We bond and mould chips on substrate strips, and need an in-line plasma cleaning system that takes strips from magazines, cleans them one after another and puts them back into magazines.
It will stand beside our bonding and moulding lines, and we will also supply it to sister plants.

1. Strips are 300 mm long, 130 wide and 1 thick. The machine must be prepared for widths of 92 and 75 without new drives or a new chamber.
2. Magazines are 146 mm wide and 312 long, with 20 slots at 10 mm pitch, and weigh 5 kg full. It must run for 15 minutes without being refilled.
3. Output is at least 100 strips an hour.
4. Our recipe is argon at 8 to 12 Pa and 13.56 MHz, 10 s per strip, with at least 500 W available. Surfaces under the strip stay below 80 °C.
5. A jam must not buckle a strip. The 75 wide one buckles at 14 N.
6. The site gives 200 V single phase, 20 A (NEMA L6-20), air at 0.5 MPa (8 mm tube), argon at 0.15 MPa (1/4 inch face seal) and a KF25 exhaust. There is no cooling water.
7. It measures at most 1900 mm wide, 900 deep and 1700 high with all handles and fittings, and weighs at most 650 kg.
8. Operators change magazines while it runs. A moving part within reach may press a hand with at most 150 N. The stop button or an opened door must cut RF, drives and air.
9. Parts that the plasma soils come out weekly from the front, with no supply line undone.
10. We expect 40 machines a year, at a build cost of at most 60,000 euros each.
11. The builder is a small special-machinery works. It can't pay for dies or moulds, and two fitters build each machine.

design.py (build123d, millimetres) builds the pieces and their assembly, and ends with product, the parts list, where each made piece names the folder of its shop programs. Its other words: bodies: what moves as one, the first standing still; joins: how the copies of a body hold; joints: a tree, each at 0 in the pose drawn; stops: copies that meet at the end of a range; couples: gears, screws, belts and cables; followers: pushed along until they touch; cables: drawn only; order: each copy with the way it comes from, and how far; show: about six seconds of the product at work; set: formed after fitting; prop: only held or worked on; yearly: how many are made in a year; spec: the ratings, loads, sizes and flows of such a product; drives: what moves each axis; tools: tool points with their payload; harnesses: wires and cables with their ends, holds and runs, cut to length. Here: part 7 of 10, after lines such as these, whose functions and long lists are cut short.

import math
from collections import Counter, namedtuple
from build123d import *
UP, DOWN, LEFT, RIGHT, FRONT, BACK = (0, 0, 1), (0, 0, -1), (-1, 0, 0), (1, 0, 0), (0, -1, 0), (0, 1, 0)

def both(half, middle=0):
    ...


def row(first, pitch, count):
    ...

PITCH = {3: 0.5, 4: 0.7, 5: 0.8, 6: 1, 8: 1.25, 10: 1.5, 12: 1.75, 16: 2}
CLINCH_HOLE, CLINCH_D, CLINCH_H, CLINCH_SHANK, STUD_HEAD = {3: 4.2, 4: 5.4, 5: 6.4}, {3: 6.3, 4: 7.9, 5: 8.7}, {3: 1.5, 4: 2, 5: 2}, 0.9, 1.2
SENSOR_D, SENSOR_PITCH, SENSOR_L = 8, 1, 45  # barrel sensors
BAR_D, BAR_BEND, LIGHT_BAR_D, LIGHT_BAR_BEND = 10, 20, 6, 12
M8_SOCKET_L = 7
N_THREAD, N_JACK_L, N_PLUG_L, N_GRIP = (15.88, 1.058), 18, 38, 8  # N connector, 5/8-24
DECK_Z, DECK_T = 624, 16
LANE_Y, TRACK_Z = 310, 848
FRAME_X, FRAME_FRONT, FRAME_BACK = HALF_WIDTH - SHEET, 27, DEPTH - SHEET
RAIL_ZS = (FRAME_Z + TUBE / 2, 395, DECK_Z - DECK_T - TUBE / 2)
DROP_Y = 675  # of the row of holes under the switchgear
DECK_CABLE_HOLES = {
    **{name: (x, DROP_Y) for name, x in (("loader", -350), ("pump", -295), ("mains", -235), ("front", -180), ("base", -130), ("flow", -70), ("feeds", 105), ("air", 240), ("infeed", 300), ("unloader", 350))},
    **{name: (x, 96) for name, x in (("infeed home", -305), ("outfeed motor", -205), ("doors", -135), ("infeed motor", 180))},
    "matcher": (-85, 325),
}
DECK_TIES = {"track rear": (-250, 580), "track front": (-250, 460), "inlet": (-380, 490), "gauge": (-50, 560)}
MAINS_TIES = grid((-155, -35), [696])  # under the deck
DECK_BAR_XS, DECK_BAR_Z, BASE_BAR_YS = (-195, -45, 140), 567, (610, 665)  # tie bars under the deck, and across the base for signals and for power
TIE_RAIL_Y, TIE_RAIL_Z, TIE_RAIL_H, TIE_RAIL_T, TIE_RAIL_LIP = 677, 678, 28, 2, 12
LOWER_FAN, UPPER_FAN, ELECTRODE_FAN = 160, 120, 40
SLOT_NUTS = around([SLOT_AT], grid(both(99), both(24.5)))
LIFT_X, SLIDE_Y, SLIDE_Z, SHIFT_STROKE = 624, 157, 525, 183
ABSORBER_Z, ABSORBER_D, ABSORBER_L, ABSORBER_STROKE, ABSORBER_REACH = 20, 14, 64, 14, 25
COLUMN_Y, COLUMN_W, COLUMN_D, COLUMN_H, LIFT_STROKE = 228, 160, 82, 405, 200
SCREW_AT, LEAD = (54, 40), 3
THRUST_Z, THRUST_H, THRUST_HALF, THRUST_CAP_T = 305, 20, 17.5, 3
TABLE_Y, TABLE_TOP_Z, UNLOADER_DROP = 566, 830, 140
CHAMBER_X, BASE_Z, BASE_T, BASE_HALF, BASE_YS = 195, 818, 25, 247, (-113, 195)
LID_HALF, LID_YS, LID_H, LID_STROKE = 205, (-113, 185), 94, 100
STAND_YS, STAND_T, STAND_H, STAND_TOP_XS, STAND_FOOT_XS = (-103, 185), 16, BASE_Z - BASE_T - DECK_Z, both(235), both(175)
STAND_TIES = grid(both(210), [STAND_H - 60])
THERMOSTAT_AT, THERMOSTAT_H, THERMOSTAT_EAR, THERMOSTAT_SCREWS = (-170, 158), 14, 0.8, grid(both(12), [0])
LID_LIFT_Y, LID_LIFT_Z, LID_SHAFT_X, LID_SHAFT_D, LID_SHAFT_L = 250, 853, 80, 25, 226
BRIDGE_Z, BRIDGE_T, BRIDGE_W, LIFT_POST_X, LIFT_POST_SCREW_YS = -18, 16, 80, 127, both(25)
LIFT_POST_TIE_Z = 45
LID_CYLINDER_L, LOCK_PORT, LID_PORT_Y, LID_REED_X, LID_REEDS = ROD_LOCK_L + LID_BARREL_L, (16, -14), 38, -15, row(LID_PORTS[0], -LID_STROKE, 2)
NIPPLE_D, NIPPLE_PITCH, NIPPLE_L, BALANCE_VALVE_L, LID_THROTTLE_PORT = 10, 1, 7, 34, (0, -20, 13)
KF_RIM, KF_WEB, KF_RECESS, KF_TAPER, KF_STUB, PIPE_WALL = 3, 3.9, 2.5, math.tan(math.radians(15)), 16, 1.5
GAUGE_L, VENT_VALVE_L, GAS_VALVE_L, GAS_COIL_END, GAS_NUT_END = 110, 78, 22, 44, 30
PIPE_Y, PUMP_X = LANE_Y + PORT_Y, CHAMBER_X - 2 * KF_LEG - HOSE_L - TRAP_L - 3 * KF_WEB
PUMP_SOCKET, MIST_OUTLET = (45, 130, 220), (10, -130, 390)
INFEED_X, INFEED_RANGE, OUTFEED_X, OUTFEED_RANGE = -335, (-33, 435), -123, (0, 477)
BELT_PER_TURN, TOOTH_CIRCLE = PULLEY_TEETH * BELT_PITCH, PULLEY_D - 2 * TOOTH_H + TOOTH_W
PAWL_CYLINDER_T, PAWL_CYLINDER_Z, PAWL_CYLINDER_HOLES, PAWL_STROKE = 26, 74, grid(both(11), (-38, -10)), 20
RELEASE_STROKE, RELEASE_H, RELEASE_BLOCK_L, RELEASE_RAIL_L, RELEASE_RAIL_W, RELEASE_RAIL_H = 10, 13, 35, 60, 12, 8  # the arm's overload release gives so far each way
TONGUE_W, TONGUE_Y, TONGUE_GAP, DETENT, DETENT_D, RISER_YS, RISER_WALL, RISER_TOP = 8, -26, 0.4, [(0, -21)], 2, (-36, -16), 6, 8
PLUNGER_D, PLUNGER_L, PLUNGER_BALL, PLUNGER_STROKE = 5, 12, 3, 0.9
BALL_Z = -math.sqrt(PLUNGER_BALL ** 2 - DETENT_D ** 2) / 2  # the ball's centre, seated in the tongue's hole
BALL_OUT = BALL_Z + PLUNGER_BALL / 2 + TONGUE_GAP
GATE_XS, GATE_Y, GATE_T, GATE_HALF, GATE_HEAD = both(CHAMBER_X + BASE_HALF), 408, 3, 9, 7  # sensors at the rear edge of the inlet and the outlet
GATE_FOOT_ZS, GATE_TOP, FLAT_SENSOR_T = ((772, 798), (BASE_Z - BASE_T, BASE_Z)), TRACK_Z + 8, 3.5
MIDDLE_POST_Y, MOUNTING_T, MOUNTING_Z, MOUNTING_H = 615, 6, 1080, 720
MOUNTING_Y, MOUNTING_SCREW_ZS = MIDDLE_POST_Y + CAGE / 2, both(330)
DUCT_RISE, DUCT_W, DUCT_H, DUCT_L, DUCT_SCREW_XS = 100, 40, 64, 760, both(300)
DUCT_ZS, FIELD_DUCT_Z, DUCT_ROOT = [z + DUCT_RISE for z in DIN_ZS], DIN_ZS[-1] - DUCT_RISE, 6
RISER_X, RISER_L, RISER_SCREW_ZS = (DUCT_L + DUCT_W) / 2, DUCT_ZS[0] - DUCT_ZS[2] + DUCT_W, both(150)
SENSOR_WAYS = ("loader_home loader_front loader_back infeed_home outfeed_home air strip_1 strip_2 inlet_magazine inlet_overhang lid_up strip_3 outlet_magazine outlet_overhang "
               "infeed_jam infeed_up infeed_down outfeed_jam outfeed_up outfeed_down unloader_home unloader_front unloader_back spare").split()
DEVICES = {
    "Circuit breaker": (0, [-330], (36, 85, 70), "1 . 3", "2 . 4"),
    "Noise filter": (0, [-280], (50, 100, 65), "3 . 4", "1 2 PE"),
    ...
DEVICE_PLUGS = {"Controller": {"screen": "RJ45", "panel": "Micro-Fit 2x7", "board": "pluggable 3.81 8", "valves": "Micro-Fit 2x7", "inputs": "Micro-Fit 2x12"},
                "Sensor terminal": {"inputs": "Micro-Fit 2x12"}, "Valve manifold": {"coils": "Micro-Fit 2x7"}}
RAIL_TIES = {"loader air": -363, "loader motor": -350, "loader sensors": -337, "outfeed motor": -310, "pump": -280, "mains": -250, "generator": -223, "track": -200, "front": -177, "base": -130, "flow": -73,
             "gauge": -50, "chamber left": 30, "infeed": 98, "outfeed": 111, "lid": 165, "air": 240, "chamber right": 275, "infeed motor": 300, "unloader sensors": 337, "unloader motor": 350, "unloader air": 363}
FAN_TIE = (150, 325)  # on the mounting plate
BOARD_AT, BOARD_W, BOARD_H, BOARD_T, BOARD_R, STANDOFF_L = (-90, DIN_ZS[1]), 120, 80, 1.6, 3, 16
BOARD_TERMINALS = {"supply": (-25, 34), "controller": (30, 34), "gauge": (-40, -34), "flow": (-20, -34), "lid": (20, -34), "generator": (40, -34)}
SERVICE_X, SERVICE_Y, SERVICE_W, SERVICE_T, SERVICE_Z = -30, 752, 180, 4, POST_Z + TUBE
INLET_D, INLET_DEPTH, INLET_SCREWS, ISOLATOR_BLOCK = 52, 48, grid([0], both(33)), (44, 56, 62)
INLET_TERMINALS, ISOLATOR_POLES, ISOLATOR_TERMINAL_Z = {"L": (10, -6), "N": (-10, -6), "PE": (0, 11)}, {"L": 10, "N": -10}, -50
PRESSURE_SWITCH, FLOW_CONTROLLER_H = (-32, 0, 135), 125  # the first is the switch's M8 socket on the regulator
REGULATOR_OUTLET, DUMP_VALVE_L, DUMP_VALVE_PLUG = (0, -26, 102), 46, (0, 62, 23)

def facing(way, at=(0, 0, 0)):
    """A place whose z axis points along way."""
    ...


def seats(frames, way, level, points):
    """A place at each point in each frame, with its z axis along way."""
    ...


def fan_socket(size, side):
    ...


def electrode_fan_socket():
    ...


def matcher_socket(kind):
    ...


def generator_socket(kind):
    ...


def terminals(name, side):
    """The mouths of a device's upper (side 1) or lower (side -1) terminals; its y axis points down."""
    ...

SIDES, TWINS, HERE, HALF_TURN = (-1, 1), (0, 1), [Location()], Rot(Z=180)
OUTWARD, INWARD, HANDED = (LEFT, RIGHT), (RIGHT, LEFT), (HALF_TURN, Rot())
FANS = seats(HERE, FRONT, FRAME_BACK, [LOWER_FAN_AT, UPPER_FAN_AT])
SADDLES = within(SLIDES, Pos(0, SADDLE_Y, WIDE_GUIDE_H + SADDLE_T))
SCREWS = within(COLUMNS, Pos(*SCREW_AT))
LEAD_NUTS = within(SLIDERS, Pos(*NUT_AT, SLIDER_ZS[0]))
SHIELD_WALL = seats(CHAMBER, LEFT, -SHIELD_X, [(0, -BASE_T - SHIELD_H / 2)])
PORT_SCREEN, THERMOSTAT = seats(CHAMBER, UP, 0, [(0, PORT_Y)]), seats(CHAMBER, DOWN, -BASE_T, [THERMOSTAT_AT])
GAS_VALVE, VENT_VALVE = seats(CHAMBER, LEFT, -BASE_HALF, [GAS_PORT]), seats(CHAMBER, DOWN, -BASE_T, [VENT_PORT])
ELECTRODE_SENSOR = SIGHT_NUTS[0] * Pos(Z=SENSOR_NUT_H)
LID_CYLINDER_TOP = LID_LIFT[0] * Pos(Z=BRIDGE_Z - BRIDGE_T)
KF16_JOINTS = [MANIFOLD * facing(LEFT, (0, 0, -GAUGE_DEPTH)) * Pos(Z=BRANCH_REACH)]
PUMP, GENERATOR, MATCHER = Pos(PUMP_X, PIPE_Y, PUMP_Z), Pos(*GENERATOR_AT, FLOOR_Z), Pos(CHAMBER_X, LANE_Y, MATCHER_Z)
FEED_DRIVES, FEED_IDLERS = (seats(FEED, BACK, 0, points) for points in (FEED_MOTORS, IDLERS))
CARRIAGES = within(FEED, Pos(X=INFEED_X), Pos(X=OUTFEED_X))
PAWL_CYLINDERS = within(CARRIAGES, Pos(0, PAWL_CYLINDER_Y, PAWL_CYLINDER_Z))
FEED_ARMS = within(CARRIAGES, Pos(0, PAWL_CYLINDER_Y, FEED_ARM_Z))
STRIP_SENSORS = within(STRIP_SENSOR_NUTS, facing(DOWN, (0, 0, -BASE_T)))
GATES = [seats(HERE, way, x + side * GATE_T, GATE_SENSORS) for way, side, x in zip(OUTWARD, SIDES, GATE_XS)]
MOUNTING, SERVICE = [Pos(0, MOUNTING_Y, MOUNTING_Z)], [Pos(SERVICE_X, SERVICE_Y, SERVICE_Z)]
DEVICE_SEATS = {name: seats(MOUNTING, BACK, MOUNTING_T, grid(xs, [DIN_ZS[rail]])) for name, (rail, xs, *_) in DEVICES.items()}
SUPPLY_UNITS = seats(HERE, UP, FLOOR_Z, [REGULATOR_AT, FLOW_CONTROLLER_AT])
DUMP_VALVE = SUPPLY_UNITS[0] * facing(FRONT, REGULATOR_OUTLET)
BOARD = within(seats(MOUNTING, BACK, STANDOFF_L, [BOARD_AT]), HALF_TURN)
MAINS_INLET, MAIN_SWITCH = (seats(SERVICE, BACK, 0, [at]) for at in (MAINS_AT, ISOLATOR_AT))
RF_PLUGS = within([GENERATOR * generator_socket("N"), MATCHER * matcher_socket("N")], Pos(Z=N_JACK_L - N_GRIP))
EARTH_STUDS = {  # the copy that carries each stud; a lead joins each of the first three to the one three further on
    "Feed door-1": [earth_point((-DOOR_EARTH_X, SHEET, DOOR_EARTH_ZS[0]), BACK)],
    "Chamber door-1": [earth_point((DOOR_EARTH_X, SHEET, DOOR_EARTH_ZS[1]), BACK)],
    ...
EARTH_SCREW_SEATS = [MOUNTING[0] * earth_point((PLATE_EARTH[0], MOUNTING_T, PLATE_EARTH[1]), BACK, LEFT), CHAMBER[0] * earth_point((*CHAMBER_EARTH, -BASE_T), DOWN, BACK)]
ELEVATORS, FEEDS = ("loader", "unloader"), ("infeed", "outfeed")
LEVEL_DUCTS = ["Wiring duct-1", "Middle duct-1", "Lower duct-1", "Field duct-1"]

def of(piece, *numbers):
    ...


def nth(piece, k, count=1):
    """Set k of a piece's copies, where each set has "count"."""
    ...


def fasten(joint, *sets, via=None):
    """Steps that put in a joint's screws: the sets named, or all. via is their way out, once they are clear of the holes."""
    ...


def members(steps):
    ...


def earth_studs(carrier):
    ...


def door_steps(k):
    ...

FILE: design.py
def joint(name, kind, on, moves, at, axis, span=None, **more):
    return {"name": name, "type": kind, "on": on, "moves": moves, "at": [round(v, 3) for v in at.position], "axis": axis, **({"range": span} if span else {}), **more}


def stop(name, at, *between):
    return {"joint": name, "at": at, "between": [copy for names in between for copy in names]}


def elevator_joints(k):
    name = ELEVATORS[k]
    return [joint(f"{name} shift", "slide", "frame", f"{name} column", SADDLES[k], FRONT, (0, SHIFT_STROKE)),
            joint(f"{name} lift", "slide", f"{name} column", f"{name} table", LEAD_NUTS[k], UP, LIFT_RANGES[k]),
            joint(f"{name} screw", "hinge", f"{name} column", f"{name} rotor", SCREWS[k] * Pos(Z=THRUST_Z), UP)]


def elevator_stops(k):
    return ([stop(f"{ELEVATORS[k]} shift", at, nth("Saddle", k), nth("Shock absorber", 2 * k + i)) for i, at in enumerate((SHIFT_STROKE, 0))]
            + [stop(f"{ELEVATORS[k]} lift", at, nth("Slider", k), nth("Bumper", 2 * k + i)) for i, at in enumerate(LIFT_RANGES[k])])


def feed_joints(k):
    # The controller moves an arm, also to draw the next strip, only on the lid's upper reed switch. The infeed follows behind the outfeed, and lifts its pawls only to pass over a strip; "after" names the case that frees the whole range
    name, clear = FEEDS[k], ({"lid": LID_STROKE, "outfeed": OUTFEED_RANGE[1], "infeed pawl": PAWL_STROKE}, {"lid": LID_STROKE})[k]
    return [joint(name, "slide", "frame", f"{name} carriage", CARRIAGES[k], RIGHT, FEED_RANGES[k], after=clear),
            joint(f"{name} pawl", "slide", f"{name} carriage", f"{name} riser", PAWL_CYLINDERS[k], UP, (0, PAWL_STROKE)),
            joint(f"{name} release", "slide", f"{name} riser", f"{name} arm", FEED_ARMS[k] * Pos(Z=RELEASE_RAIL_H - RELEASE_H), RIGHT, both(RELEASE_STROKE),
                  holds_by=nth("Plunger ball", k) + nth("Feed arm", k), after=({"infeed pawl": PAWL_STROKE}, {"lid": LID_STROKE})[k]),
            joint(f"{name} detent", "slide", f"{name} riser", f"{name} detent", FEED_ARMS[k] * Pos(*DETENT[0], BALL_Z), UP, (-BALL_OUT, PLUNGER_STROKE - BALL_OUT)),
            joint(f"{name} pulley", "hinge", "frame", f"{name} rotor", FEED_DRIVES[k], BACK),
            joint(f"{name} idler", "hinge", "frame", f"{name} idler", FEED_IDLERS[k], BACK)]


def feed_stops(k):
    return ([stop(FEEDS[k], at, nth("Belt bracket", k), nth("Feed stop pin", 2 * k + i)) for i, at in enumerate(FEED_RANGES[k])]
            + [stop(f"{FEEDS[k]} pawl", at, nth("Pawl cylinder plate", k), nth("Pawl cylinder", k)) for at in (0, PAWL_STROKE)]
            + [stop(f"{FEEDS[k]} release", at, nth("Feed arm", k), nth("Arm riser", k)) for at in both(RELEASE_STROKE)])


def couples(k):
    belt = nth("Feed belt", k)[0]
    return [{"follows": f"{ELEVATORS[k]} screw", "drive": f"{ELEVATORS[k]} lift", "ratio": -360 / LEAD, "between": nth("Lead screw", k) + nth("Lead nut", k), "unit": True},
            {"follows": f"{FEEDS[k]} pulley", "drive": FEEDS[k], "ratio": SIDES[k] * 360 / BELT_PER_TURN, "between": nth("Drive pulley", k) + nth("Belt clamp", k), "belt": belt},
            {"follows": f"{FEEDS[k]} idler", "drive": f"{FEEDS[k]} pulley", "between": nth("Idler pulley", k) + nth("Drive pulley", k), "belt": belt}]


def drive(name, case, output, k, rated, peak, speed, brake=False):
    return {"joint": name, "by": nth(case, k) + nth(output, k), "rated": rated, "peak": peak, "speed": speed, "brake": brake}


def twin_drives(k):
    """Cylinders at 0.5 MPa rated and 0.6 MPa peak. The lift's trapezoidal screw locks itself."""
    return [drive(f"{ELEVATORS[k]} shift", "Shift cylinder", "Shift rod", k, 130, 155, 150), drive(f"{ELEVATORS[k]} lift", "Lift motor", "Lift motor shaft", k, 900, 1400, 30),
            drive(FEEDS[k], "Feed motor", "Feed motor shaft", k, 45, 70, 400), drive(f"{FEEDS[k]} pawl", "Pawl cylinder", "Pawl cylinder plate", k, 55, 65, 100)]


def joined(kind, firsts, seconds):
    return [[a, b, kind] for a in firsts for b in seconds]


def side_joins(k):
    cover, door, posts, cage = of(("Left wing cover", "Right wing cover")[k]), of(("Feed door", "Chamber door")[k]), nth("Base post", k, 2), nth("Front post", k) + nth("Rear post", k)
    joins = joined("weld", posts, nth("Base side rail", k, 3)) + joined("weld", cage + nth("Middle post", k), nth("Cage side rail", k, 2)) + joined("weld", of("Deck"), posts + cage + nth("Base side rail", 3 * k + 2))
    joins += joined("weld", of("Floor plate"), nth("Base side rail", 3 * k)) + joined("weld", nth("Side filler", k), nth("Base side rail", k, 3)[1:])
    joins += joined("weld", nth("Roof spacer", k, 2), nth("Cage side rail", 2 * k + 1)) + joined("weld", nth("Panel hook", k), of("Base cross rail", 2))
    for end in TWINS:
        n = 2 * k + end
        joins += joined("weld", [posts[end]], nth("Foot plate", n) + nth("Wing pad", n) + of("Base cross rail", 2 + end, 4 + end)) + joined("weld", [cage[end]], of("Cage cross rail", 1 + end, 3 + end))
        joins += joined("weld", nth("Wing shelf", k), nth("Wing gusset", n) + nth("Wing flange", n)) + joined("weld", nth("Wing gusset", n), nth("Wing flange", n))
        joins += joined("weld", door, nth("Hinge block", n)) + joined("press", nth("Hinge pin", n), nth("Hinge block", n))
    joins += joined("weld", cover, nth("Cover ledge", k) + nth("Front cover tab", k) + nth("Cover tab", k)) + joined("press", nth("Clinch nut", k, 7) + nth("Clinch nut M3", k, len(SLOT_NUTS)), cover) + joined("weld", door, [name for name in members(door_steps(k)) if name.startswith("Weld stud")])
    joins += joined("snap", nth("Riser cover", k), nth("Riser duct", k)) + joined("weld", nth("Plug shelf", k), nth("Side filler", k))
    joins += joined("weld", of("Base bar", 1, 2), nth("Base side rail", 3 * k + 1)) + joined("weld", of("Tie rail"), nth("Middle post", k))
    joins += joined("weld", of(("Left hood", "Right hood")[k]), nth("Hood end", k))
    joins += joined("weld", of("Front panel"), nth("Hatch lug", k)) + joined("press", nth("Hatch pin", k), nth("Hatch lug", k)) + joined("press", nth("Arm dowel", k, 2), nth("Slider", k))
    return joins + joined("press", nth("Bearing inner ring", 3 * k), nth("Lead screw", k))


PUMP_LINE = ["Manifold flange-2", "Main valve-1", "Foreline hose-1", "Foreline trap-1", "Foreline elbow-1", "Vacuum pump-1"]
KF40_FLANGES = list(zip(PUMP_LINE, PUMP_LINE[1:]))
JAW = of("Chuck rod") + of("Chuck jaw") + of("Jaw pin", 1, 2) + members(fasten("chuck jaw"))
LIFT_RANGES, FEED_RANGES = ((-LIFT_STROKE, 0), (UNLOADER_DROP - LIFT_STROKE, UNLOADER_DROP)), (INFEED_RANGE, OUTFEED_RANGE)
ABSORBER_RANGES = {f"{name} {end} absorber": span for name in ELEVATORS for end, span in (("front", (0, ABSORBER_STROKE)), ("rear", (-ABSORBER_STROKE, 0)))}

# Materials with their finishes
IVORY = "#e3dfcb paint"
FRAME, BRACKET, FITTING, PLATED = (("mild steel S235", finish) for finish in ("#2c2e30 paint", "#8d9184 paint", IVORY, "zinc steel"))
SKIN, STAINLESS = ("steel DC01", IVORY), ("stainless steel 304", "stainless steel")
BLACK_SHEET, BLACK_ANODISED, BLACKENED = ("steel DC01", "black paint"), ("aluminium 6061-T6", "black anodised aluminium"), ("stainless steel 304", "blackened steel")
ALUMINIUM, NICKEL, ALUMINIUM_SHEET = ("aluminium 6061-T6", "aluminium"), ("aluminium 6061-T6", "nickel"), ("aluminium 5052-H32", "aluminium")
HARD_ANODISED = ("aluminium 6061-T6", "dark grey anodised aluminium")

# Bought units that are drawn as a fixed and a moving part
TOUCH_PANEL = "touch panel 12.1 inch, 24 V 30 W"
KEY_SWITCH = "key switch 22 mm, 24 V"
SQUARE_SWITCH = "square push button 16 mm, lit, 24 V"
ROUND_SWITCH = "round push button 16 mm, lit, 24 V"
STOP_SWITCH = "emergency stop button 22 mm, head 40, two break contacts"
SHIFT_GUIDE = "wide miniature profile rail guide size 15, 42 x 520, two blocks"
LIFT_GUIDE = "profile rail guide size 15 x 360, two blocks"
FEED_GUIDE = "profile rail guide size 15 x 830, two blocks"
RELEASE_GUIDE = "miniature all-steel profile rail guide size 12 x 60, one block"
BALL_PLUNGER = "spring ball plunger M5 x 12, ball 3, stroke 0.9, 8 to 14 N"
SHIFT_CYLINDER = "air cylinder bore 20 stroke 200 with reed switches"
SHOCK_ABSORBER = "hydraulic shock absorber M14 x 1.5, stroke 14, with return spring"
LID_CYLINDER = "compact air cylinder bore 40 stroke 105 with reed switches and a rod lock against sinking"  # the lid meets the base with 2 of it to spare
PAWL_CYLINDER = "guided air cylinder bore 12 stroke 20 with reed switches and two speed controllers"
CHUCK_CYLINDER = "miniature air cylinder bore 10 stroke 4, non-rotating, spring return, rod tapped M3"
LEAD_SCREW = "lead screw Tr14 x 3 with machined ends and flanged bronze nut"
LIFT_STEPPER = "stepper motor 85 x 66, 2.2 N m, 24 V 4.5 A, double shaft"
FEED_STEPPER = "stepper motor NEMA 23, 1.2 N m, 24 V 2.8 A"
IDLER = "idler pulley 5M, 20 teeth, on ball bearings with M6 stud"
ISOLATOR = "main isolator switch, two poles, 250 V 25 A, lockable"
ANGLE_VALVE = "KF40 angle valve with air actuator, bellows sealed, normally closed"


def male(d, pitch, start, end, at=(0, 0)):
    return {"male": True, "d": d, "pitch": pitch, "from": [*at, start], "to": [*at, end]}


def female(*thread):
    return {**male(*thread), "male": False}


def tapped(m, way, level, points, depth, pitch=None):
    return [{"male": False, "d": m, "pitch": pitch or PITCH[m], "from": tuple(at.position), "to": tuple((at * Pos(Z=depth)).position)} for at in seats(HERE, way, level, points)]


def air_ports(way, level, points):
    return tapped(NIPPLE_D, way, level, points, NIPPLE_L + 2, NIPPLE_PITCH)


def n_jack(at):
    return {**male(*N_THREAD, 0, 0), "from": tuple((at * Pos(Z=N_JACK_L)).position), "to": tuple((at * Pos(Z=N_JACK_L - N_GRIP - 3)).position)}


def made(folder, stock, *threads):
    return {"folder": folder, "material": stock[0], "finish": stock[1], **({"threads": threads} if threads else {})}


def bought(name, finish=None, grams=None, *threads):
    return {"bought": name, **({"finish": finish, "grams": grams} if finish else {}), **({"threads": threads} if threads else {})}


WELD_STUD = {**bought("projection weld stud M4 x 8", "steel", 1.7, male(4, 0.7, STUD_HEAD + 8, STUD_HEAD)), "material": "mild steel S235"}
VENTED_DOWEL = {**bought("vented dowel pin 4 m6 x 16", "stainless steel", 1.6), "material": "stainless steel 304"}
NIPPLE = male(NIPPLE_D, NIPPLE_PITCH, -NIPPLE_L, 0)


#
# A lead is a wire, a cable or a tube. Its way runs from the switchgear outward and lists places (ends, ties and forks) with what lies between them:
# a point is a corner; a positive number is a corner so far straight on from the place before, a negative one so far before the next place;
# a word is a cover or LOOP, and a ChainBend marks the stretch in a drag chain. Where leads share a stretch, the first of them describes it.

Place = namedtuple("Place", "name at way entry")
Lead = namedtuple("Lead", "kind d cores way")
ChainBend = namedtuple("ChainBend", "axis")
LOOP = "loop"  # hangs free, and is not dressed
WIRE_D = {0.34: 1.56, 0.5: 1.72, 0.75: 2.33, 1.5: 2.99, 2.5: 3.66, 4: 4.2}  # by section; all are fine-stranded
CABLE_D = {
    "3x1.5 cable": 7.1, "4x0.75 screened cable": 6.9, "7x0.14 cable": 4.5,
    "2x0.14 cable": 3, "3x0.14 cable": 3.5, "3x0.1 cable": 2, "2x0.14 robot cable": 3, "3x0.14 robot cable": 3, "2x0.25 cable": 4.2, "2x0.25 silicone cable": 4.2, "3x0.25 cable": 4.3,
    "4x0.25 cable": 4.8, "2x0.5 cable": 5, "12x0.14 cable": 5.8, "14x0.14 cable": 6.1, "24x0.14 cable": 7.6, "2x0.14 screened cable": 4, "3x0.14 screened cable": 4,
    "4x0.14 screened cable": 4.4, "6x0.14 screened cable": 5, "8x0.14 screened cable": 5.4, "Cat6 screened patch cable": 5.5, "RG-213 coax": 10.3,
    "black PU hose 4x2.5": 4, "black PU hose 6x4": 6, "black PU hose 8x5": 8, "grey PVC hose 25x19": 25,
}
SPRINGY = ("hose", "coax", "robot", "Cat6", "silicone", "3x1.5", "4x0.75")  # these keep no shape outside a duct
CORE_COLOURS = ("white brown green yellow grey pink blue red black violet grey-pink red-blue white-green brown-green white-yellow yellow-brown white-grey grey-brown "
                "white-pink pink-brown white-blue brown-blue white-red brown-red")  # DIN 47100
MOTOR_COILS, MOTOR_COLOURS = ("A+", "A-", "B+", "B-"), "black green red blue"  # the screen goes on the driver's fifth terminal
STANDS_OUT = {"ferrule": 5, "ring": 11, "spade": 12, "M8": 30, "M12": 40, "M12 power": 46, "D-sub": 34, "RJ45": 22, "pluggable": 10, "Micro-Fit": 8, "Mini-Fit": 11, "JST XA": 3.5, "JST VH": 5.5, "C13": 44}
DUCT_LEVELS = [MOUNTING_Z + z for z in (*DUCT_ZS, FIELD_DUCT_Z)]
DUCT_ROOMS = {**{name: (both(DUCT_L / 2), both(DUCT_W / 2, z)) for name, z in zip(LEVEL_DUCTS, DUCT_LEVELS)},
              **{f"Riser duct-{k + 1}": (both(DUCT_W / 2, SIDES[k] * RISER_X), both(RISER_L / 2, DUCT_LEVELS[1])) for k in TWINS}}
PLATE_Y = MOUNTING_Y + MOUNTING_T
DOWN_RIGHT, DOWN_LEFT = (Vector(side, 0, -1).normalized() for side in (1, -1))  # what comes down crosses a bar aslant, so that its tie goes round both


def spots(frame, *points):
    return [tuple((frame * Pos(*point)).position) for point in points]


def short(vector):
    return [round(v, 2) for v in vector]


def end(name, on, by, at, out, **more):
    marked = {"keyed": "a sleeve printed with the name of its sensor or valve"} if by.startswith("M8") else {}
    return Place(name, Vector(at), Vector(more.get("exit", out)), {"on": on, "by": by, "at": short(at), "out": short(out), **marked, **more})


def plug(name, on, by, at, **more):
    """In a socket that faces along the z axis of "at", with its pins along x."""
    return end(name, on, by, at.position, at.z_axis.direction, row=short(at.x_axis.direction), **more)


def ferrules(name, on, mouths, out):
    where = {"pins": {str(n): short(at) for n, at in enumerate(mouths, 1)}} if mouths[1:] else {"row": RIGHT}
    return end(name, on, "ferrule", sum(map(Vector, mouths), Vector()) / len(mouths), out, **where)


def ring(name, on, foot, lift=STUD_HEAD):
    return end(name, on, "ring M4", (foot * Pos(Z=lift)).position, foot.x_axis.direction, row=short(foot.z_axis.direction))


def tie(name, on, face, side, along, **more):
    """The bundle lies against the piece at "face", on this side of it."""
    return Place(name, Vector(face), Vector(along), {"tie": on, "side": Vector(side), **more})


def fork(name, at, along):
    return Place(name, Vector(at), Vector(along), {})


def plug_pair(name, on, by, at, along, pins, *harnesses):
    """The two halves of an inline plug, one for the harness that arrives and one for that which goes on."""
    return [end(name, on, by, at, Vector(along) * side, row=pins, mates=f"{other}.{name}") for side, other in zip(SIDES, harnesses[::-1])]


def wires(section, amps, way, nets, colours, first=1, last=1):
    """Single wires side by side, from pin "first" on to pin "last" on."""
    return [Lead("wire", WIRE_D[section], [(net, first + n, last + n, f"{section} mm2 flex {colour}", amps)], way) for n, (net, colour) in enumerate(zip(nets.split(), colours.split()))]


def cable(kind, way, nets="", amps=0.02, pins="", colours=CORE_COLOURS, first=1):
    """Its cores start on the pins from "first" on, and end on 1, 2 and so on, or on "pins"."""
    last = pins.split() or [str(n + 1) for n in range(len(nets.split()))]
    return [Lead(kind, CABLE_D[kind], [[net, str(first + n), pin, colour, amps] for n, (net, pin, colour) in enumerate(zip(nets.split(), last, colours.split()))], way)]


def tube(d, way):
    return cable(next(kind for kind in CABLE_D if f"hose {d}x" in kind), way)


def bundle(leads):
    sizes = sorted(lead.d for lead in leads)
    return max(sum(sizes[-2:]), 1.2 * math.hypot(*sizes)) if sizes[1:] else sizes[0]


def rounded(corners, radius):
    """Points along a way whose corners are rounded as far as there is room, and its length."""
    legs = [b - a for a, b in zip(corners, corners[1:])]
    turns = [0, *[math.radians(a.get_angle(b)) for a, b in zip(legs, legs[1:])], 0]
    spans = [math.tan(turn / 2) for turn in turns]
    points, length = [], sum(leg.length for leg in legs)
    for n in [n for n, turn in enumerate(turns) if turn > 0.05]:
        r = min(radius, *[legs[i].length / (spans[i] + spans[i + 1]) for i in (n - 1, n)])
        before, after = legs[n - 1].normalized(), legs[n].normalized()
        middle = corners[n] + (after - before).normalized() * r * (1 / math.cos(turns[n] / 2) - 1)
        points += [corners[n] - before * r * spans[n], middle, corners[n] + after * r * spans[n]]
        length -= r * (2 * spans[n] - turns[n])
    return [b for a, b in zip(corners[:1] + points, points) if min((b - a).length, (b - corners[-1]).length) > 3], length


def duct_of(corners):
    """The duct in which most of a way lies."""
    steps = [a + (b - a).normalized() * s for a, b in zip(corners, corners[1:]) for s in range(0, int((b - a).length), 2)]
    for name, ((left, right), (low, high)) in DUCT_ROOMS.items():
        if sum(left < at.X < right and low < at.Z < high and 0 < at.Y - PLATE_Y < DUCT_H for at in steps) > 0.58 * len(steps):
            return name


def leaving(place):
    """Where the free length starts."""
    by = place.entry.get("by", "") if "drawn" not in place.entry else ""
    return place.at + place.way * max([reach for kind, reach in STANDS_OUT.items() if by.startswith(kind)], default=0)


def run(start, between, finish, leads):
    inward = finish.way if "out" in finish.entry else -finish.way
    words, bends = [item for item in between if isinstance(item, str)], [item for item in between if isinstance(item, ChainBend)]
    cover = {"cover": word for word in words if word != LOOP}
    if bends:
        axis, across = Vector(bends[0].axis), (finish.at - start.at).cross(start.way).length
        return {"via": [start.name, round((2 * axis - start.at - finish.at).dot(start.way) + math.pi * across / 2), finish.name], "chain": True, **cover}
    corners = [Vector(item) if isinstance(item, tuple) else start.at + start.way * item if item > 0 else finish.at - inward * item for item in between if item not in words]
    whole = [leaving(start), *corners, leaving(finish)]
    duct = duct_of(whole)
    if duct or not (LOOP in words or any(word in lead.kind for lead in leads for word in SPRINGY)):
        return {"via": [start.name, 0, *map(short, corners), finish.name], **({"in": duct} if duct else {"dressed": True}), **cover}
    points, length = rounded(whole, 8 * max(lead.d for lead in leads))
    return {"via": [start.name, math.ceil(length), *map(short, points), finish.name], **cover}


def harness(name, after, leads):
    """Gathers leads into runs, and sets each tie's bundle on its piece."""
    places, stretches = {}, {}
    for lead in leads:
        stops = [n for n, item in enumerate(lead.way) if isinstance(item, Place)]
        places |= {lead.way[n].name: lead.way[n] for n in stops}
        for i, j in zip(stops, stops[1:]):
            stretches.setdefault(frozenset((lead.way[i].name, lead.way[j].name)), (lead.way[i:j + 1], []))[1].append(lead)
    ends, holds = {key: place.entry for key, place in places.items() if "out" in place.entry}, {}
    for key, (_, at, way, entry) in [item for item in places.items() if item[0] not in ends]:
        if "side" in entry:
            at += entry["side"] * (max(bundle(inside) for names, (_, inside) in stretches.items() if key in names) / 2 + 0.2)
            places[key] = places[key]._replace(at=at)
        moving_end = any(way[-1].name == key and isinstance(way[1], ChainBend) for way, _ in stretches.values())
        holds[key] = {**{word: value for word, value in entry.items() if word != "side"}, "at": short(at), "along": short(-way if moving_end else way)}
    runs = [run(a._replace(at=places[a.name].at), between, b._replace(at=places[b.name].at), inside) for (a, *between, b), inside in stretches.values()]
    return {"name": name, "after": after, "ends": ends, "holds": holds, "runs": runs,
            "wires": [[net, f"{lead.way[0].name}.{a}", f"{lead.way[-1].name}.{b}", size, amps] for lead in leads if lead.kind == "wire" for net, a, b, size, amps in lead.cores],
            "cables": [{"kind": lead.kind, "d": lead.d, "from": lead.way[0].name, "to": lead.way[-1].name, **({"cores": lead.cores} if lead.cores else {})} for lead in leads if lead.kind != "wire"]}


# The switchgear's own wiring. A terminal is named by its device's mark and its label; digits after a dot pick some of its openings.

MARKS = {
    "Q1": "Circuit breaker-1", "Z1": "Noise filter-1", "G1": "Power supply-1", "K3": "Safety relay-1", "K4": "Safety contactor-1", "K5": "Safety contactor-2", "F4": "DC protector-1", "F5": "Fuse block-1",
    "A1": "Controller-1", "X1": "Terminal strip-1", "X2": "Distribution block-1", "X3": "Sensor terminal-1", "Y1": "Valve manifold-1",
    **{f"{mark}{k + 1}": f"{name}-{k + 1}" for mark, name in (("F", "Circuit protector"), ("K", "Contactor"), ("T", "Stepper driver")) for k in range(len(DEVICES[name][1]))},
}
PANEL_STEP = "RF plug-2"  # the cabinet is wired while it is still open on all sides
MAINS_LANE, SUPPLY_LANE, CONTROL_LANE = (PLATE_Y + depth for depth in (14, 32, 48))  # in the ducts; the mains takes the left riser, the others the right
RISER_FORKS = [z + side * DUCT_W for z in DUCT_LEVELS[:3] for side in (1, -1)][1:-1]
POLES = (("L", "brown"), ("N", "light blue"))
MAINS_WIRES = [  # number of the net, mm2, amps, then the terminals of L and of N. All that only the 20 A breaker guards is 4 mm2
    (1, 4, 12, "X1:mains.1 Q1:1", "X1:mains.2 Q1:3"), (2, 4, 12, "Q1:2 Z1:1", "Q1:4 Z1:2"), (3, 4, 12, "Z1:3 K4:1.1", "Z1:4 K4:3.1"), (3, 4, 1.5, "K4:1.2 F3:1", "K4:3.2 F3:3"),
    (4, 4, 10.5, "K4:2 K5:2", "K4:4 K5:4"), (5, 4, 4.5, "K5:1.1 F1:1", "K5:3.1 F1:3"), (5, 4, 6, "K5:1.2 F2:1", "K5:3.2 F2:3"),
    (6, 1.5, 4.5, "F1:2 K1:1", "F1:4 K1:3"), (7, 1.5, 4.5, "K1:2 X1:pump.1", "K1:4 X1:pump.2"),
    (8, 1.5, 6, "F2:2 K2:1", "F2:4 K2:3"), (9, 1.5, 6, "K2:2 X1:rf.1", "K2:4 X1:rf.2"), (10, 1.5, 1.5, "F3:2 G1:L", "F3:4 G1:N"),
]
EARTH_WIRES = [(4, "X1:mains.3 Z1:PE"), (1.5, "X1:earth.1 G1:PE"), (2.5, "X1:earth.2 X2:M14")]  # the last earths the 0 V
SUPPLY_WIRES = [  # nets, mm2, amps, terminals
    ("24V", 2.5, 9.3, "G1:+ X2:P1"), ("GND", 2.5, 9.3, "G1:- X2:M1"), ("24V", 2.5, 5.5, "X2:P2 F4:1"), ("24V", 2.5, 0.4, "X2:P3 F4:3"), ("24V", 2.5, 4.5, "X2:P4 F5:+"), ("GND", 2.5, 4.5, "X2:M2 F5:-"),
    ("24V_DRIVES", 1.5, 5.5, "F4:2 K4:5"), ("24V_K4", 1.5, 5.5, "K4:6 K5:6"), ("24V_SAFE", 1.5, 5.5, "K5:5 X2:S1"), ("24V_SAFE", 1.5, 0.5, "X2:S2 F5:S"),
    *[(net, 1.5, amps, f"X2:{way} T{n}:power.{pin}") for n, amps, ways in ((1, 2.5, "S3 M8"), (3, 1.6, "S4 M9"), (4, 1.6, "S5 M10"), (2, 2.5, "S6 M11"))
      for pin, net, way in zip((1, 2), ("24V_SAFE", "GND"), ways.split())],
    ("24V_RELAY", 0.5, 0.4, "F4:4 K3:A1.1"), ("24V_RELAY", 0.5, 0.25, "K3:A1.2 K3:13"),
    *[("GND", 0.75, 0.2, link) for link in ("X2:M3 K3:A2", "X2:M4 K1:A2", "X2:M5 K2:A2", "X2:M6 K4:A2", "X2:M7 K5:A2", "X2:M12 X1:gas.2", "X2:M13 X1:electrode.3")],
    ("SUPPLY GND", 0.5, 0.3, "F5:board A2:supply"), ("24V_LOGIC GND", 0.5, 1.1, "F5:logic A1:power"), ("24V_COILS GND", 0.5, 0.4, "F5:coils A1:coils"), ("24V_SENSORS GND", 0.5, 0.3, "F5:sensors X3:power"),
    ("24V_FAN GND", 0.5, 0.6, "F5:fan X1:fan"), ("24V_COOLING GND", 0.5, 0.5, "F5:cooling X1:cooling.12"), ("24V_DUMP GND", 0.5, 0.1, "F5:dump X1:dump"),
]
CONTROL_WIRES = [  # nets, amps, terminals; all 0.5 mm2
    ("PUMP_ON", 0.13, "A1:pump K1:A1"), ("RF_ON", 0.13, "A1:rf K3:23"), ("RF_SAFE", 0.13, "K3:24 K2:A1"), ("GAS_ON", 0.1, "A1:gas K3:33"), ("GAS_SAFE", 0.1, "K3:34 X1:gas.1"), ("VENT GND", 0.2, "A1:vent X1:vent"),
    ("SAFE", 0.25, "K3:14 K4:A1.1"), ("SAFE", 0.13, "K4:A1.2 K5:A1.1"), ("IS_SAFE", 0.02, "K3:Y32 A1:safe"), ("STALL", 0.02, "X1:cooling.3 A1:stall"),
    ("RESET_1", 0.02, "K3:S33 A1:reset.1"), ("RESET_2", 0.02, "A1:reset.2 K4:21"), ("RESET_3", 0.02, "K4:22 K5:22"), ("RESET_4", 0.02, "K5:21 K3:S34"),
    *[(f"DOORS_{channel}{n}", 0.03, link) for channel, a, b in (("A", 1, 2), ("B", 3, 4))
      for n, link in enumerate((f"K3:doors.{a} X1:door_1.{a}", f"X1:door_1.{b} X1:door_2.{a}", f"X1:door_2.{b} K3:doors.{b}"), 1)],
    ("LID_1", 0.03, "X1:electrode.2 X1:thermostat.1"), ("LID_2", 0.03, "X1:thermostat.2 X1:lid.1"),
]
COILS = "GND " + " ".join(f"COIL_{port}" for port in "A1 B1 A2 B2 A3 A4 A5 B5 A6 B6 A7 B7 A8".split())
PANEL_CABLES = [  # kind, nets, amps, terminals
    *[("4x0.14 screened cable", f"STEP_{n}+ STEP_{n}- DIR_{n}+ DIR_{n}-", 0.02, f"A1:Y{n} T{n}:pulse") for n in (1, 2, 3, 4)],
    ("14x0.14 cable", COILS, 0.3, "A1:valves Y1:coils"), ("24x0.14 cable", " ".join(SENSOR_WAYS).upper(), 0.02, "X3:inputs A1:inputs"),
    ("8x0.14 screened cable", "RF_COMMAND RF_IS_ON LID_OK VACUUM_OK FLOW FLOW_SET PRESSURE GND", 0.03, "A1:board A2:controller"),
    ("3x0.14 screened cable", "+24V GAUGE GND", 0.05, "A2:gauge X1:gauge"), ("4x0.14 screened cable", "+24V MFC_SET MFC_FLOW GND", 0.17, "A2:flow X1:flow"),
    ("4x0.14 screened cable", "RF_LOOP_IN RF_LOOP_OUT STATUS STATUS_RETURN", 0.02, "A2:generator X1:rf_control"), ("2x0.14 screened cable", "RF_POWER RF_RETURN", 0.01, "A1:rf_power X1:rf_power"),
]


def terminal(name, side=None):
    """Of two terminals with one label, side 1 is the upper; the field's cables take the lower."""
    mark, _, label = name.partition(":")
    label, _, openings = label.partition(".")
    key = f"{mark}_{label}" + f"_{openings}" * bool(openings)
    if mark == "A2":
        x, y = BOARD_TERMINALS[label]
        out = UP if y > 0 else DOWN
        return Place(key, (BOARD[0] * Pos(x, y, BOARD_T + 4)).position, Vector(out), {"board": "Interface board-1", "ref": f"J{list(BOARD_TERMINALS).index(label) + 1}", "out": out})
    device, _, copy = MARKS[mark].rpartition("-")
    side = side or (1 if label in terminals(device, 1) else -1)
    mouths, out = spots(DEVICE_SEATS[device][int(copy) - 1], *terminals(device, side)[label]), (0, 0, side)
    if label in DEVICE_PLUGS.get(device, {}):
        return end(key, MARKS[mark], DEVICE_PLUGS[device][label], mouths[0], out, row=RIGHT, keyed="labelled, and each reaches only its own socket")
    if mark == "Y1":
        return end(key, MARKS[mark], "fitting", mouths[0], out)
    return ferrules(key, MARKS[mark], [mouths[int(n) - 1] for n in openings] or mouths, out)

def level_of(place):
    """Of the duct that serves a terminal."""
    return min(DUCT_LEVELS, key=lambda z: abs(z - place.at.Z - 40 * place.way.Z))


def ducted(start, finish, level, lane=None):
    """What lies between two places on one duct: a jumper stays outside, a short step goes aslant, and a long stretch keeps to its lane."""
    step = finish.at.X - start.at.X
    if abs(step) < 30 and (start.at.Z - level) * (finish.at.Z - level) > 0:
        return [18, -18]
    slant = max(0, 30 - abs(step))
    middle = [(at.X + math.copysign(60, way), lane, level) for at, way in ((start.at, step), (finish.at, -step))] if lane and abs(step) > 170 else []
    return [abs(level - start.at.Z) - slant, *middle, slant - abs(level - finish.at.Z)]


def panel_way(link, lane, side, n=None):
    """From one terminal to another, by a riser if they are on different ducts. n spreads the wires over the lane."""
    ends = [terminal(name) if isinstance(name, str) else name for name in (link.split() if isinstance(link, str) else link)]
    (first, last), (y, rise) = map(level_of, ends), (lane, 0) if n is None else (lane + 4 * (n % 3 - 1), 4 * (n % 5 - 2))
    if first == last:
        return [ends[0], *ducted(*ends, first + rise, y), ends[1]]
    forks = [fork(f"riser_{z}", (side * RISER_X, lane, z), (0, 0, math.copysign(1, last - first))) for z in sorted(RISER_FORKS, reverse=first > last) if (z - first) * (z - last) < 0]
    return [ends[0], *ducted(ends[0], forks[0], first + rise, y), *forks, *ducted(forks[-1], ends[1], last + rise, y), ends[1]]


def panel_harnesses():
    mains = [Lead("wire", WIRE_D[section], [(f"{pole}{net}", 1, 1, f"{section} mm2 flex {colour}", amps)], panel_way(link, MAINS_LANE, -1, 2 * n + k))
             for n, (net, section, amps, *links) in enumerate(MAINS_WIRES) for k, ((pole, colour), link) in enumerate(zip(POLES, links))]
    mains += [lead for n, (section, link) in enumerate(EARTH_WIRES) for lead in wires(section, 0, panel_way(link, MAINS_LANE, -1, n), "PE", "green-yellow")]
    supply = [lead for n, (nets, section, amps, link) in enumerate(SUPPLY_WIRES)
              for lead in wires(section, amps, panel_way(link, SUPPLY_LANE, 1, n), nets, " ".join("white-blue" if net == "GND" else "blue" for net in nets.split()))]
    mount, fan = tie("plate", "Mounting plate-1", spots(MOUNTING[0], (FAN_TIE[0], MOUNTING_T, FAN_TIE[1]))[0], BACK, UP), plug("fan", "Upper fan-1", "JST XA 2", FANS[1] * fan_socket(UPPER_FAN, 1))
    (x, y, z), below = fan.at, fork("slot", (FAN_TIE[0], PLATE_Y + 10, DUCT_LEVELS[0] + DUCT_W / 2), UP)
    supply += cable("2x0.25 cable", panel_way((terminal("F5:upper_fan"), below), SUPPLY_LANE, 1)[:-2] + [(FAN_TIE[0], below.at.Y + 4, DUCT_LEVELS[0]), -18, mount, LOOP, 35, (FAN_TIE[0] + 50, y - 50, z + 19), (FAN_TIE[0] + 50, y, z), fan],
                    "24V_UPPER_FAN GND", 0.2, colours="red black")
    control = [lead for n, (nets, amps, link) in enumerate(CONTROL_WIRES) for lead in wires(0.5, amps, panel_way(link, CONTROL_LANE, 1, n), nets, "blue white-blue")]
    control += wires(0.5, 0.03, panel_way("A2:lid X1:electrode.1", CONTROL_LANE, 1), "+24V", "blue") + wires(0.5, 0.03, panel_way("A2:lid X1:lid.2", CONTROL_LANE, 1), "LID", "blue", first=2)
    signals = [lead for n, (kind, nets, amps, link) in enumerate(PANEL_CABLES) for lead in cable(kind, panel_way(link, CONTROL_LANE + 7 * (n % 3 - 1), 1), nets, amps)]
    return [harness(name, PANEL_STEP, leads) for name, leads in (("Panel mains", mains), ("Panel 24 V", supply), ("Panel control", control), ("Panel signals", signals))]


# From the switchgear into the machine


def dropped(start, name, rise=0):
    """From a lower terminal through the field duct to a bundle's tie on the rail."""
    start = terminal(start, -1) if isinstance(start, str) else start
    hold = tie("rail_" + name.replace(" ", "_"), "Tie rail-1", (RAIL_TIES[name], TIE_RAIL_Y, TIE_RAIL_Z), FRONT, DOWN)
    return [start, *ducted(start, hold, DUCT_LEVELS[-1] + rise), hold]


def deck_bar(k, y, side, along=FRONT):
    return tie(f"bar_{k + 1}_{y:.0f}", f"Deck bar-{k + 1}", Vector(DECK_BAR_XS[k], y, DECK_BAR_Z) + Vector(side) * BAR_D / 2, side, along)


def base_bar(k, x, side, along=RIGHT):
    return tie(f"base_bar_{k + 1}_{x:.0f}", f"Base bar-{k + 1}", Vector(x, BASE_BAR_YS[k], RAIL_ZS[1]) + Vector(side) * BAR_D / 2, side, along)


def under_deck(k, side, *ys):
    """Forward along a bar, with a tie at each y."""
    return [deck_bar(k, y, side) for y in ys]


def hole(name, z, x=0, y=0):
    return (DECK_CABLE_HOLES[name][0] + x, DECK_CABLE_HOLES[name][1] + y, z)


def sensor(kind, way, amps=0.02):
    """From a way of X3, whose tiers are 24 V, signal and 0 V; a reed switch has no 0 V. An M8 or M12 plug has these on 1, 4 and 3."""
    nets = ["24V_SENSORS", way[0].name.removeprefix("X3_").removesuffix("_12").upper(), "GND"][:int(kind[0])]
    return cable(kind, way, " ".join(nets), amps, "1 4 3" if way[-1].entry["by"].startswith(("M8", "M12")) else "", ("brown blue", "brown black blue")[len(nets) - 2])


def barrel_end(name, on, at, by="M8 3"):
    return end(name, on, by, (at * Pos(Z=-SENSOR_L)).position, -at.z_axis.direction)


def mains_harnesses():
    """Inlet to isolator to X1, and from X1 the cords of the pump and the generator. The inlet's earth has a stud of its own."""
    inlet = {pole: ferrules(f"inlet_{pole}", "Mains inlet-1", spots(MAINS_INLET[0], (*at, -INLET_DEPTH)), FRONT) for pole, at in INLET_TERMINALS.items()}
    studs = [ring(f"stud_{k + 1}", f"Earth stud-{n}", foot) for k, (n, foot) in enumerate(zip(earth_studs("Service plate-1"), EARTH_STUDS["Service plate-1"]))]
    first, last = (tie(f"deck_{n + 1}", "Deck-1", (*at, DECK_Z - DECK_T), DOWN, RIGHT) for n, at in enumerate(MAINS_TIES))
    y, z, leads = last.at.Y, last.at.Z - 5, []
    trunk = [45, hole("mains", z - 8, -6), -35, "grey sleeve", first, "grey sleeve", last]
    for n, (pole, colour) in enumerate(POLES):
        upper, lower = (ferrules(f"isolator_{pole}{k}", "Isolator contacts-1", spots(MAIN_SWITCH[0], (ISOLATOR_POLES[pole], side * ISOLATOR_BLOCK[1] / 2, ISOLATOR_TERMINAL_Z)), (0, 0, -side)) for k, side in enumerate(SIDES))
        for net, way in ((0, [inlet[pole], 20, -30, lower]), (1, dropped(f"X1:mains.{n + 1}", "mains") + trunk + [(upper.at.X, y, z), upper])):
            leads.append(Lead("wire", WIRE_D[4], [(f"{pole}{net}", 1, 1, f"4 mm2 flex {colour}", 12)], way))
    leads += wires(4, 0, [inlet["PE"], 22, (studs[0].at.X, inlet["PE"].at.Y - 22, inlet["PE"].at.Z + 20), (studs[0].at.X, SERVICE_Y - 9, studs[0].at.Z + 55), studs[0]], "PE", "green-yellow")
    leads += wires(4, 0, dropped("X1:mains.3", "mains") + trunk + [18, (last.at.X + 18, y, RAIL_ZS[2] - 45), (studs[1].at.X, SERVICE_Y - 10, RAIL_ZS[2] - 65), studs[1]], "PE", "green-yellow")
    pump = plug("pump", "Vacuum pump-1", "C13", PUMP * facing(RIGHT, PUMP_SOCKET) * Rot(Z=90))
    generator, hang = plug("generator", "RF generator-1", "C13", GENERATOR * generator_socket("C13")), base_bar(1, pump.at.X + 50, FRONT, DOWN_RIGHT)
    cords = ((7, 4.5, dropped("X1:pump", "pump") + [40, hole("pump", 580, 9), -55, hang, 42, (pump.at.X + 80, hang.at.Y - 4, pump.at.Z), -80, pump]),
             (9, 6, dropped("X1:rf", "generator") + [40, hole("mains", 580, 9), -80, *[base_bar(1, x, BACK) for x in row(-160, 140, 4)], generator.at.X - 260, (generator.at.X, DROP_Y, generator.at.Z), generator]))
    plate = ring("plate", "Mounting plate-1", EARTH_SCREW_SEATS[0], 0)
    leads += wires(4, 0, [terminal("X1:earth.1", -1), 40, plate], "PE", "green-yellow")
    return [harness("Mains feed", PANEL_STEP, leads)] + [harness(f"{way[-1].name.capitalize()} cord", PANEL_STEP, cable("3x1.5 cable", way, f"L{net} N{net} PE", amps, "L N PE", "brown blue green-yellow")) for net, amps, way in cords]


def base_harnesses():
    """To the units on the floor, and from the generator to the matcher."""
    ties, z = [base_bar(0, x, FRONT) for x in (-50, 5, 110, 250)], RAIL_ZS[1]
    down = [TIE_RAIL_Z - 500, -80, *ties]
    control = ferrules("X1_rf_control", MARKS["X1"], [at for way in ("rf_control", "rf_power") for at in terminal(f"X1:{way}", -1).entry["pins"].values()], DOWN)
    generator = plug("generator", "RF generator-1", "D-sub 15", GENERATOR * generator_socket("D-sub 15"))
    switch, dump = end("pressure", "Air regulator-1", "M8 4", spots(SUPPLY_UNITS[0], PRESSURE_SWITCH)[0], UP), end("dump", "Dump valve-1", "M8 3", spots(DUMP_VALVE, DUMP_VALVE_PLUG)[0], UP)
    fan = plug("fan", "Lower fan-1", "JST XA 2", FANS[0] * fan_socket(LOWER_FAN, -1))
    base = (cable("6x0.14 screened cable", dropped(control, "base") + down + [generator.at.X - 250, -90, generator], "RF_LOOP_IN RF_LOOP_OUT STATUS STATUS_RETURN RF_POWER RF_RETURN", pins="4 9 7 8 5 6")
            + sensor("3x0.14 cable", dropped("X3:air", "base") + ties[:2] + [switch.at.X - 5, switch])
            + cable("2x0.25 cable", dropped("X1:dump", "base") + ties[:2] + [dump.at.X - 5, -80, dump], "24V_DUMP GND", 0.1, "4 3", "black blue")
            + cable("2x0.25 cable", dropped("X1:fan", "base") + ties[:3] + [LOOP, 35, (145, 610, z - 110), (120, 720, z - 110), -64, fan], "24V_FAN GND", 0.6, colours="red black"))
    meter = plug("flow", "Mass flow controller-1", "D-sub 9", SUPPLY_UNITS[1] * Pos(Z=FLOW_CONTROLLER_H) * Rot(Z=90))
    flow = cable("4x0.14 screened cable", dropped("X1:flow", "flow") + [95, (-110, 670, 500), -30, base_bar(0, -95, BACK, DOWN_RIGHT), 30, -70, meter], "+24V MFC_SET MFC_FLOW GND", 0.17, "3 6 2 4")
    trunk = [base_bar(0, x, BACK, LEFT) for x in (115, 55)] + [75, (-20, 610, DECK_BAR_Z - 20), -60] + under_deck(1, DOWN, 490, 430)
    coax = [end(name, on, "N", (at * Pos(Z=N_PLUG_L)).position, at.z_axis.direction, drawn=f"RF plug-{k + 1}") for k, (name, on, at) in enumerate(zip(("source", "load"), ("RF generator-1", "RF matcher-1"), RF_PLUGS))]
    motors = [plug(name, on, "D-sub 9", at, keyed="a socket on the generator, pins on the matcher")
              for name, on, at in (("drive", "RF generator-1", GENERATOR * generator_socket("D-sub 9")), ("tuner", "RF matcher-1", MATCHER * matcher_socket("D-sub 9")))]
    y, low = BASE_BAR_YS[0] + BAR_D + 1, DECK_BAR_Z - 13
    ways = [[a, y - a.at.Y, (a.at.X, y, z), *trunk, hole("matcher", low, 0, offset), hole("matcher", b.at.Z, 0, offset), b] for (a, b), offset in ((coax, 7), (motors, -10))]
    rf = cable("RG-213 coax", ways[0]) + cable("8x0.14 screened cable", ways[1], "TUNE+ TUNE- LOAD+ LOAD- TUNE_AT LOAD_AT MATCH_SUPPLY MATCH_RETURN", 0.3)
    return [harness(name, PANEL_STEP, leads) for name, leads in (("Base", base), ("Flow controller", flow), ("RF", rf))]


def gate_sensors(k, trunk, *corners):
    """Their leads run back between bracket and side panel, sleeved and laid against the bracket to clear the edge of the panel's opening."""
    x = GATE_XS[k] + SIDES[k] * (GATE_T + 1.3)
    ends = [end(name, f"{name.capitalize()} sensor-{k + 1}", "lead", (at * Pos(0, GATE_HALF + 1, FLAT_SENSOR_T / 2)).position, BACK) for name, at in zip(("magazine", "overhang"), GATES[k])]
    return [lead for n, last in enumerate(ends) for lead in sensor("3x0.1 cable", dropped(f"X3:{('inlet', 'outlet')[k]}_{last.name}", *trunk[0]) + trunk[1:] + [*corners, *[(x, y, last.at.Z) for y in (GATE_Y + 36 + 4 * n, last.at.Y + 9)], "shrink", last])]


def deck_harnesses():
    """Over the deck to the track, the chamber and the lid's cylinder."""
    floor, half = DECK_Z + 5, STAND_T / 2
    rear, front, inlet, gauge_tie = (tie(name.replace(" ", "_") + "_tie", "Deck-1", (*at, DECK_Z), UP, FRONT) for name, at in DECK_TIES.items())
    track, trunk = [], [TIE_RAIL_Z - floor, -40, rear, front]
    for k, side in enumerate(SIDES):
        eye = barrel_end(f"strip_{k + 1}", f"Strip sensor-{k + 1}", STRIP_SENSORS[k])
        x = eye.at.X - side * 45
        track += sensor("3x0.14 cable", dropped(f"X3:{eye.name}", "track", 6) + trunk + [45, (x, LANE_Y, floor), (x, LANE_Y, eye.at.Z - 70), -70, eye])
    track += gate_sensors(0, [("track", 6), rear, 30, -45, inlet], 40, (inlet.at.X, 448, 720), (8 - FRAME_X, 446, 780))
    gauge = end("gauge", "Vacuum gauge-1", "M12 4", spots(KF16_JOINTS[0], (0, 0, KF_WEB + GAUGE_L))[0], LEFT)
    gauge = cable("3x0.14 screened cable", dropped("X1:gauge", "gauge") + [TIE_RAIL_Z - floor + 2, gauge_tie, 70, -76, gauge], "+24V GAUGE GND", 0.05, "1 4 3", "brown black blue")
    stand_y, post_y, level = LANE_Y + STAND_YS[1], LANE_Y + LID_LIFT_Y, DECK_Z + LIFT_POST_TIE_Z
    stands = [tie("stand", "Chamber stand-2", (CHAMBER_X + x, stand_y - half, DECK_Z + z), FRONT, UP) for x, z in STAND_TIES]
    posts = [tie("post", f"Lift post-{k + 1}", (CHAMBER_X + SIDES[k] * (LIFT_POST_X + 8), post_y, level), OUTWARD[k], FRONT) for k in TWINS]
    trunk = [35, (-22, stand_y + 40, floor + 14), -90, stands[0]]
    fan = plug("fan", "Electrode fan-1", "JST XA 3", SHIELD_WALL[0] * electrode_fan_socket())
    gas = end("gas", "Gas valve-1", "M8 3", spots(GAS_VALVE[0], (0, GAS_COIL_END + M8_SOCKET_L, GAS_VALVE_L / 2))[0], BACK)
    heat = end("thermostat", "Thermostat-1", "lead", spots(THERMOSTAT[0], (0, 0, THERMOSTAT_H))[0], DOWN)
    left = (cable("3x0.25 cable", dropped("X1:cooling", "chamber left", -6) + trunk + [38, -45, fan], "24V_COOLING GND STALL", 0.5, colours="red black yellow")
            + cable("2x0.25 cable", dropped("X1:gas", "chamber left", -6) + trunk + [40, (gas.at.X, 440, 775), -70, gas], "GAS_SAFE GND", 0.1, "4 3", "black blue")
            + wires(4, 0, dropped("X1:earth.2", "chamber left", -6) + trunk + [56, ring("earth", "Chamber base-1", EARTH_SCREW_SEATS[1], 0)], "PE", "green-yellow")
            + cable("2x0.25 silicone cable", dropped("X1:thermostat", "chamber left", -6) + [35, -45, posts[0], 30, (57, stand_y - 27, 735), -44, heat], "LID_1 LID_2", 0.03))
    window = fork("window", (CHAMBER_X + LIFT_POST_X + 10, stand_y - 15, level + 12), FRONT)
    trunk = [35, -45, posts[1], 25, -25, window]
    eye, infrared = barrel_end("strip_3", "Strip sensor-3", STRIP_SENSORS[2]), barrel_end("infrared", "Electrode sensor-1", ELECTRODE_SENSOR, "lead")
    vent = end("vent", "Vent valve-1", "M8 3", spots(VENT_VALVE[0], (0, 0, VENT_VALVE_L))[0], DOWN)
    right = (sensor("3x0.14 cable", dropped("X3:strip_3", "chamber right", 6) + trunk + [45, (eye.at.X, 420, level + 12), -92, eye])
             + cable("3x0.14 cable", dropped("X1:electrode", "chamber right", 6) + trunk + [24, (infrared.at.X, infrared.at.Y + 26, 735), -26, infrared], "+24V LID_1 GND", 0.03, colours="brown black blue")
             + cable("2x0.25 cable", dropped("X1:vent", "chamber right", 6) + trunk + [35, (window.at.X - 25, PIPE_Y - 15, level - 20), -60, vent], "VENT GND", 0.2, "4 3", "black blue")
             + gate_sensors(1, [("chamber right", 6), *trunk, 22, -52, stands[1]], 25, (FRAME_X - 2, 462, 775)))
    reeds = [end(name, "Lid cylinder-1", "lead", spots(LID_CYLINDER_TOP, (LID_REED_X, 28, z - 12))[0], DOWN) for name, z in zip(("lid_up", "lid_shut"), LID_REEDS)]
    x = RAIL_TIES["lid"]
    lid = (sensor("2x0.14 cable", dropped("X3:lid_up.12", "lid") + [35, (x, 610, floor + 14), (x, 606, 700), -25, reeds[0]])
           + cable("2x0.14 cable", dropped("X1:lid", "lid") + [42, -22, reeds[1]], "LID_2 LID", 0.03, colours="brown blue"))
    return [harness(name, PANEL_STEP, leads) for name, leads in (("Track", track), ("Gauge", gauge), ("Chamber left", left), ("Chamber right", right), ("Lid", lid))]
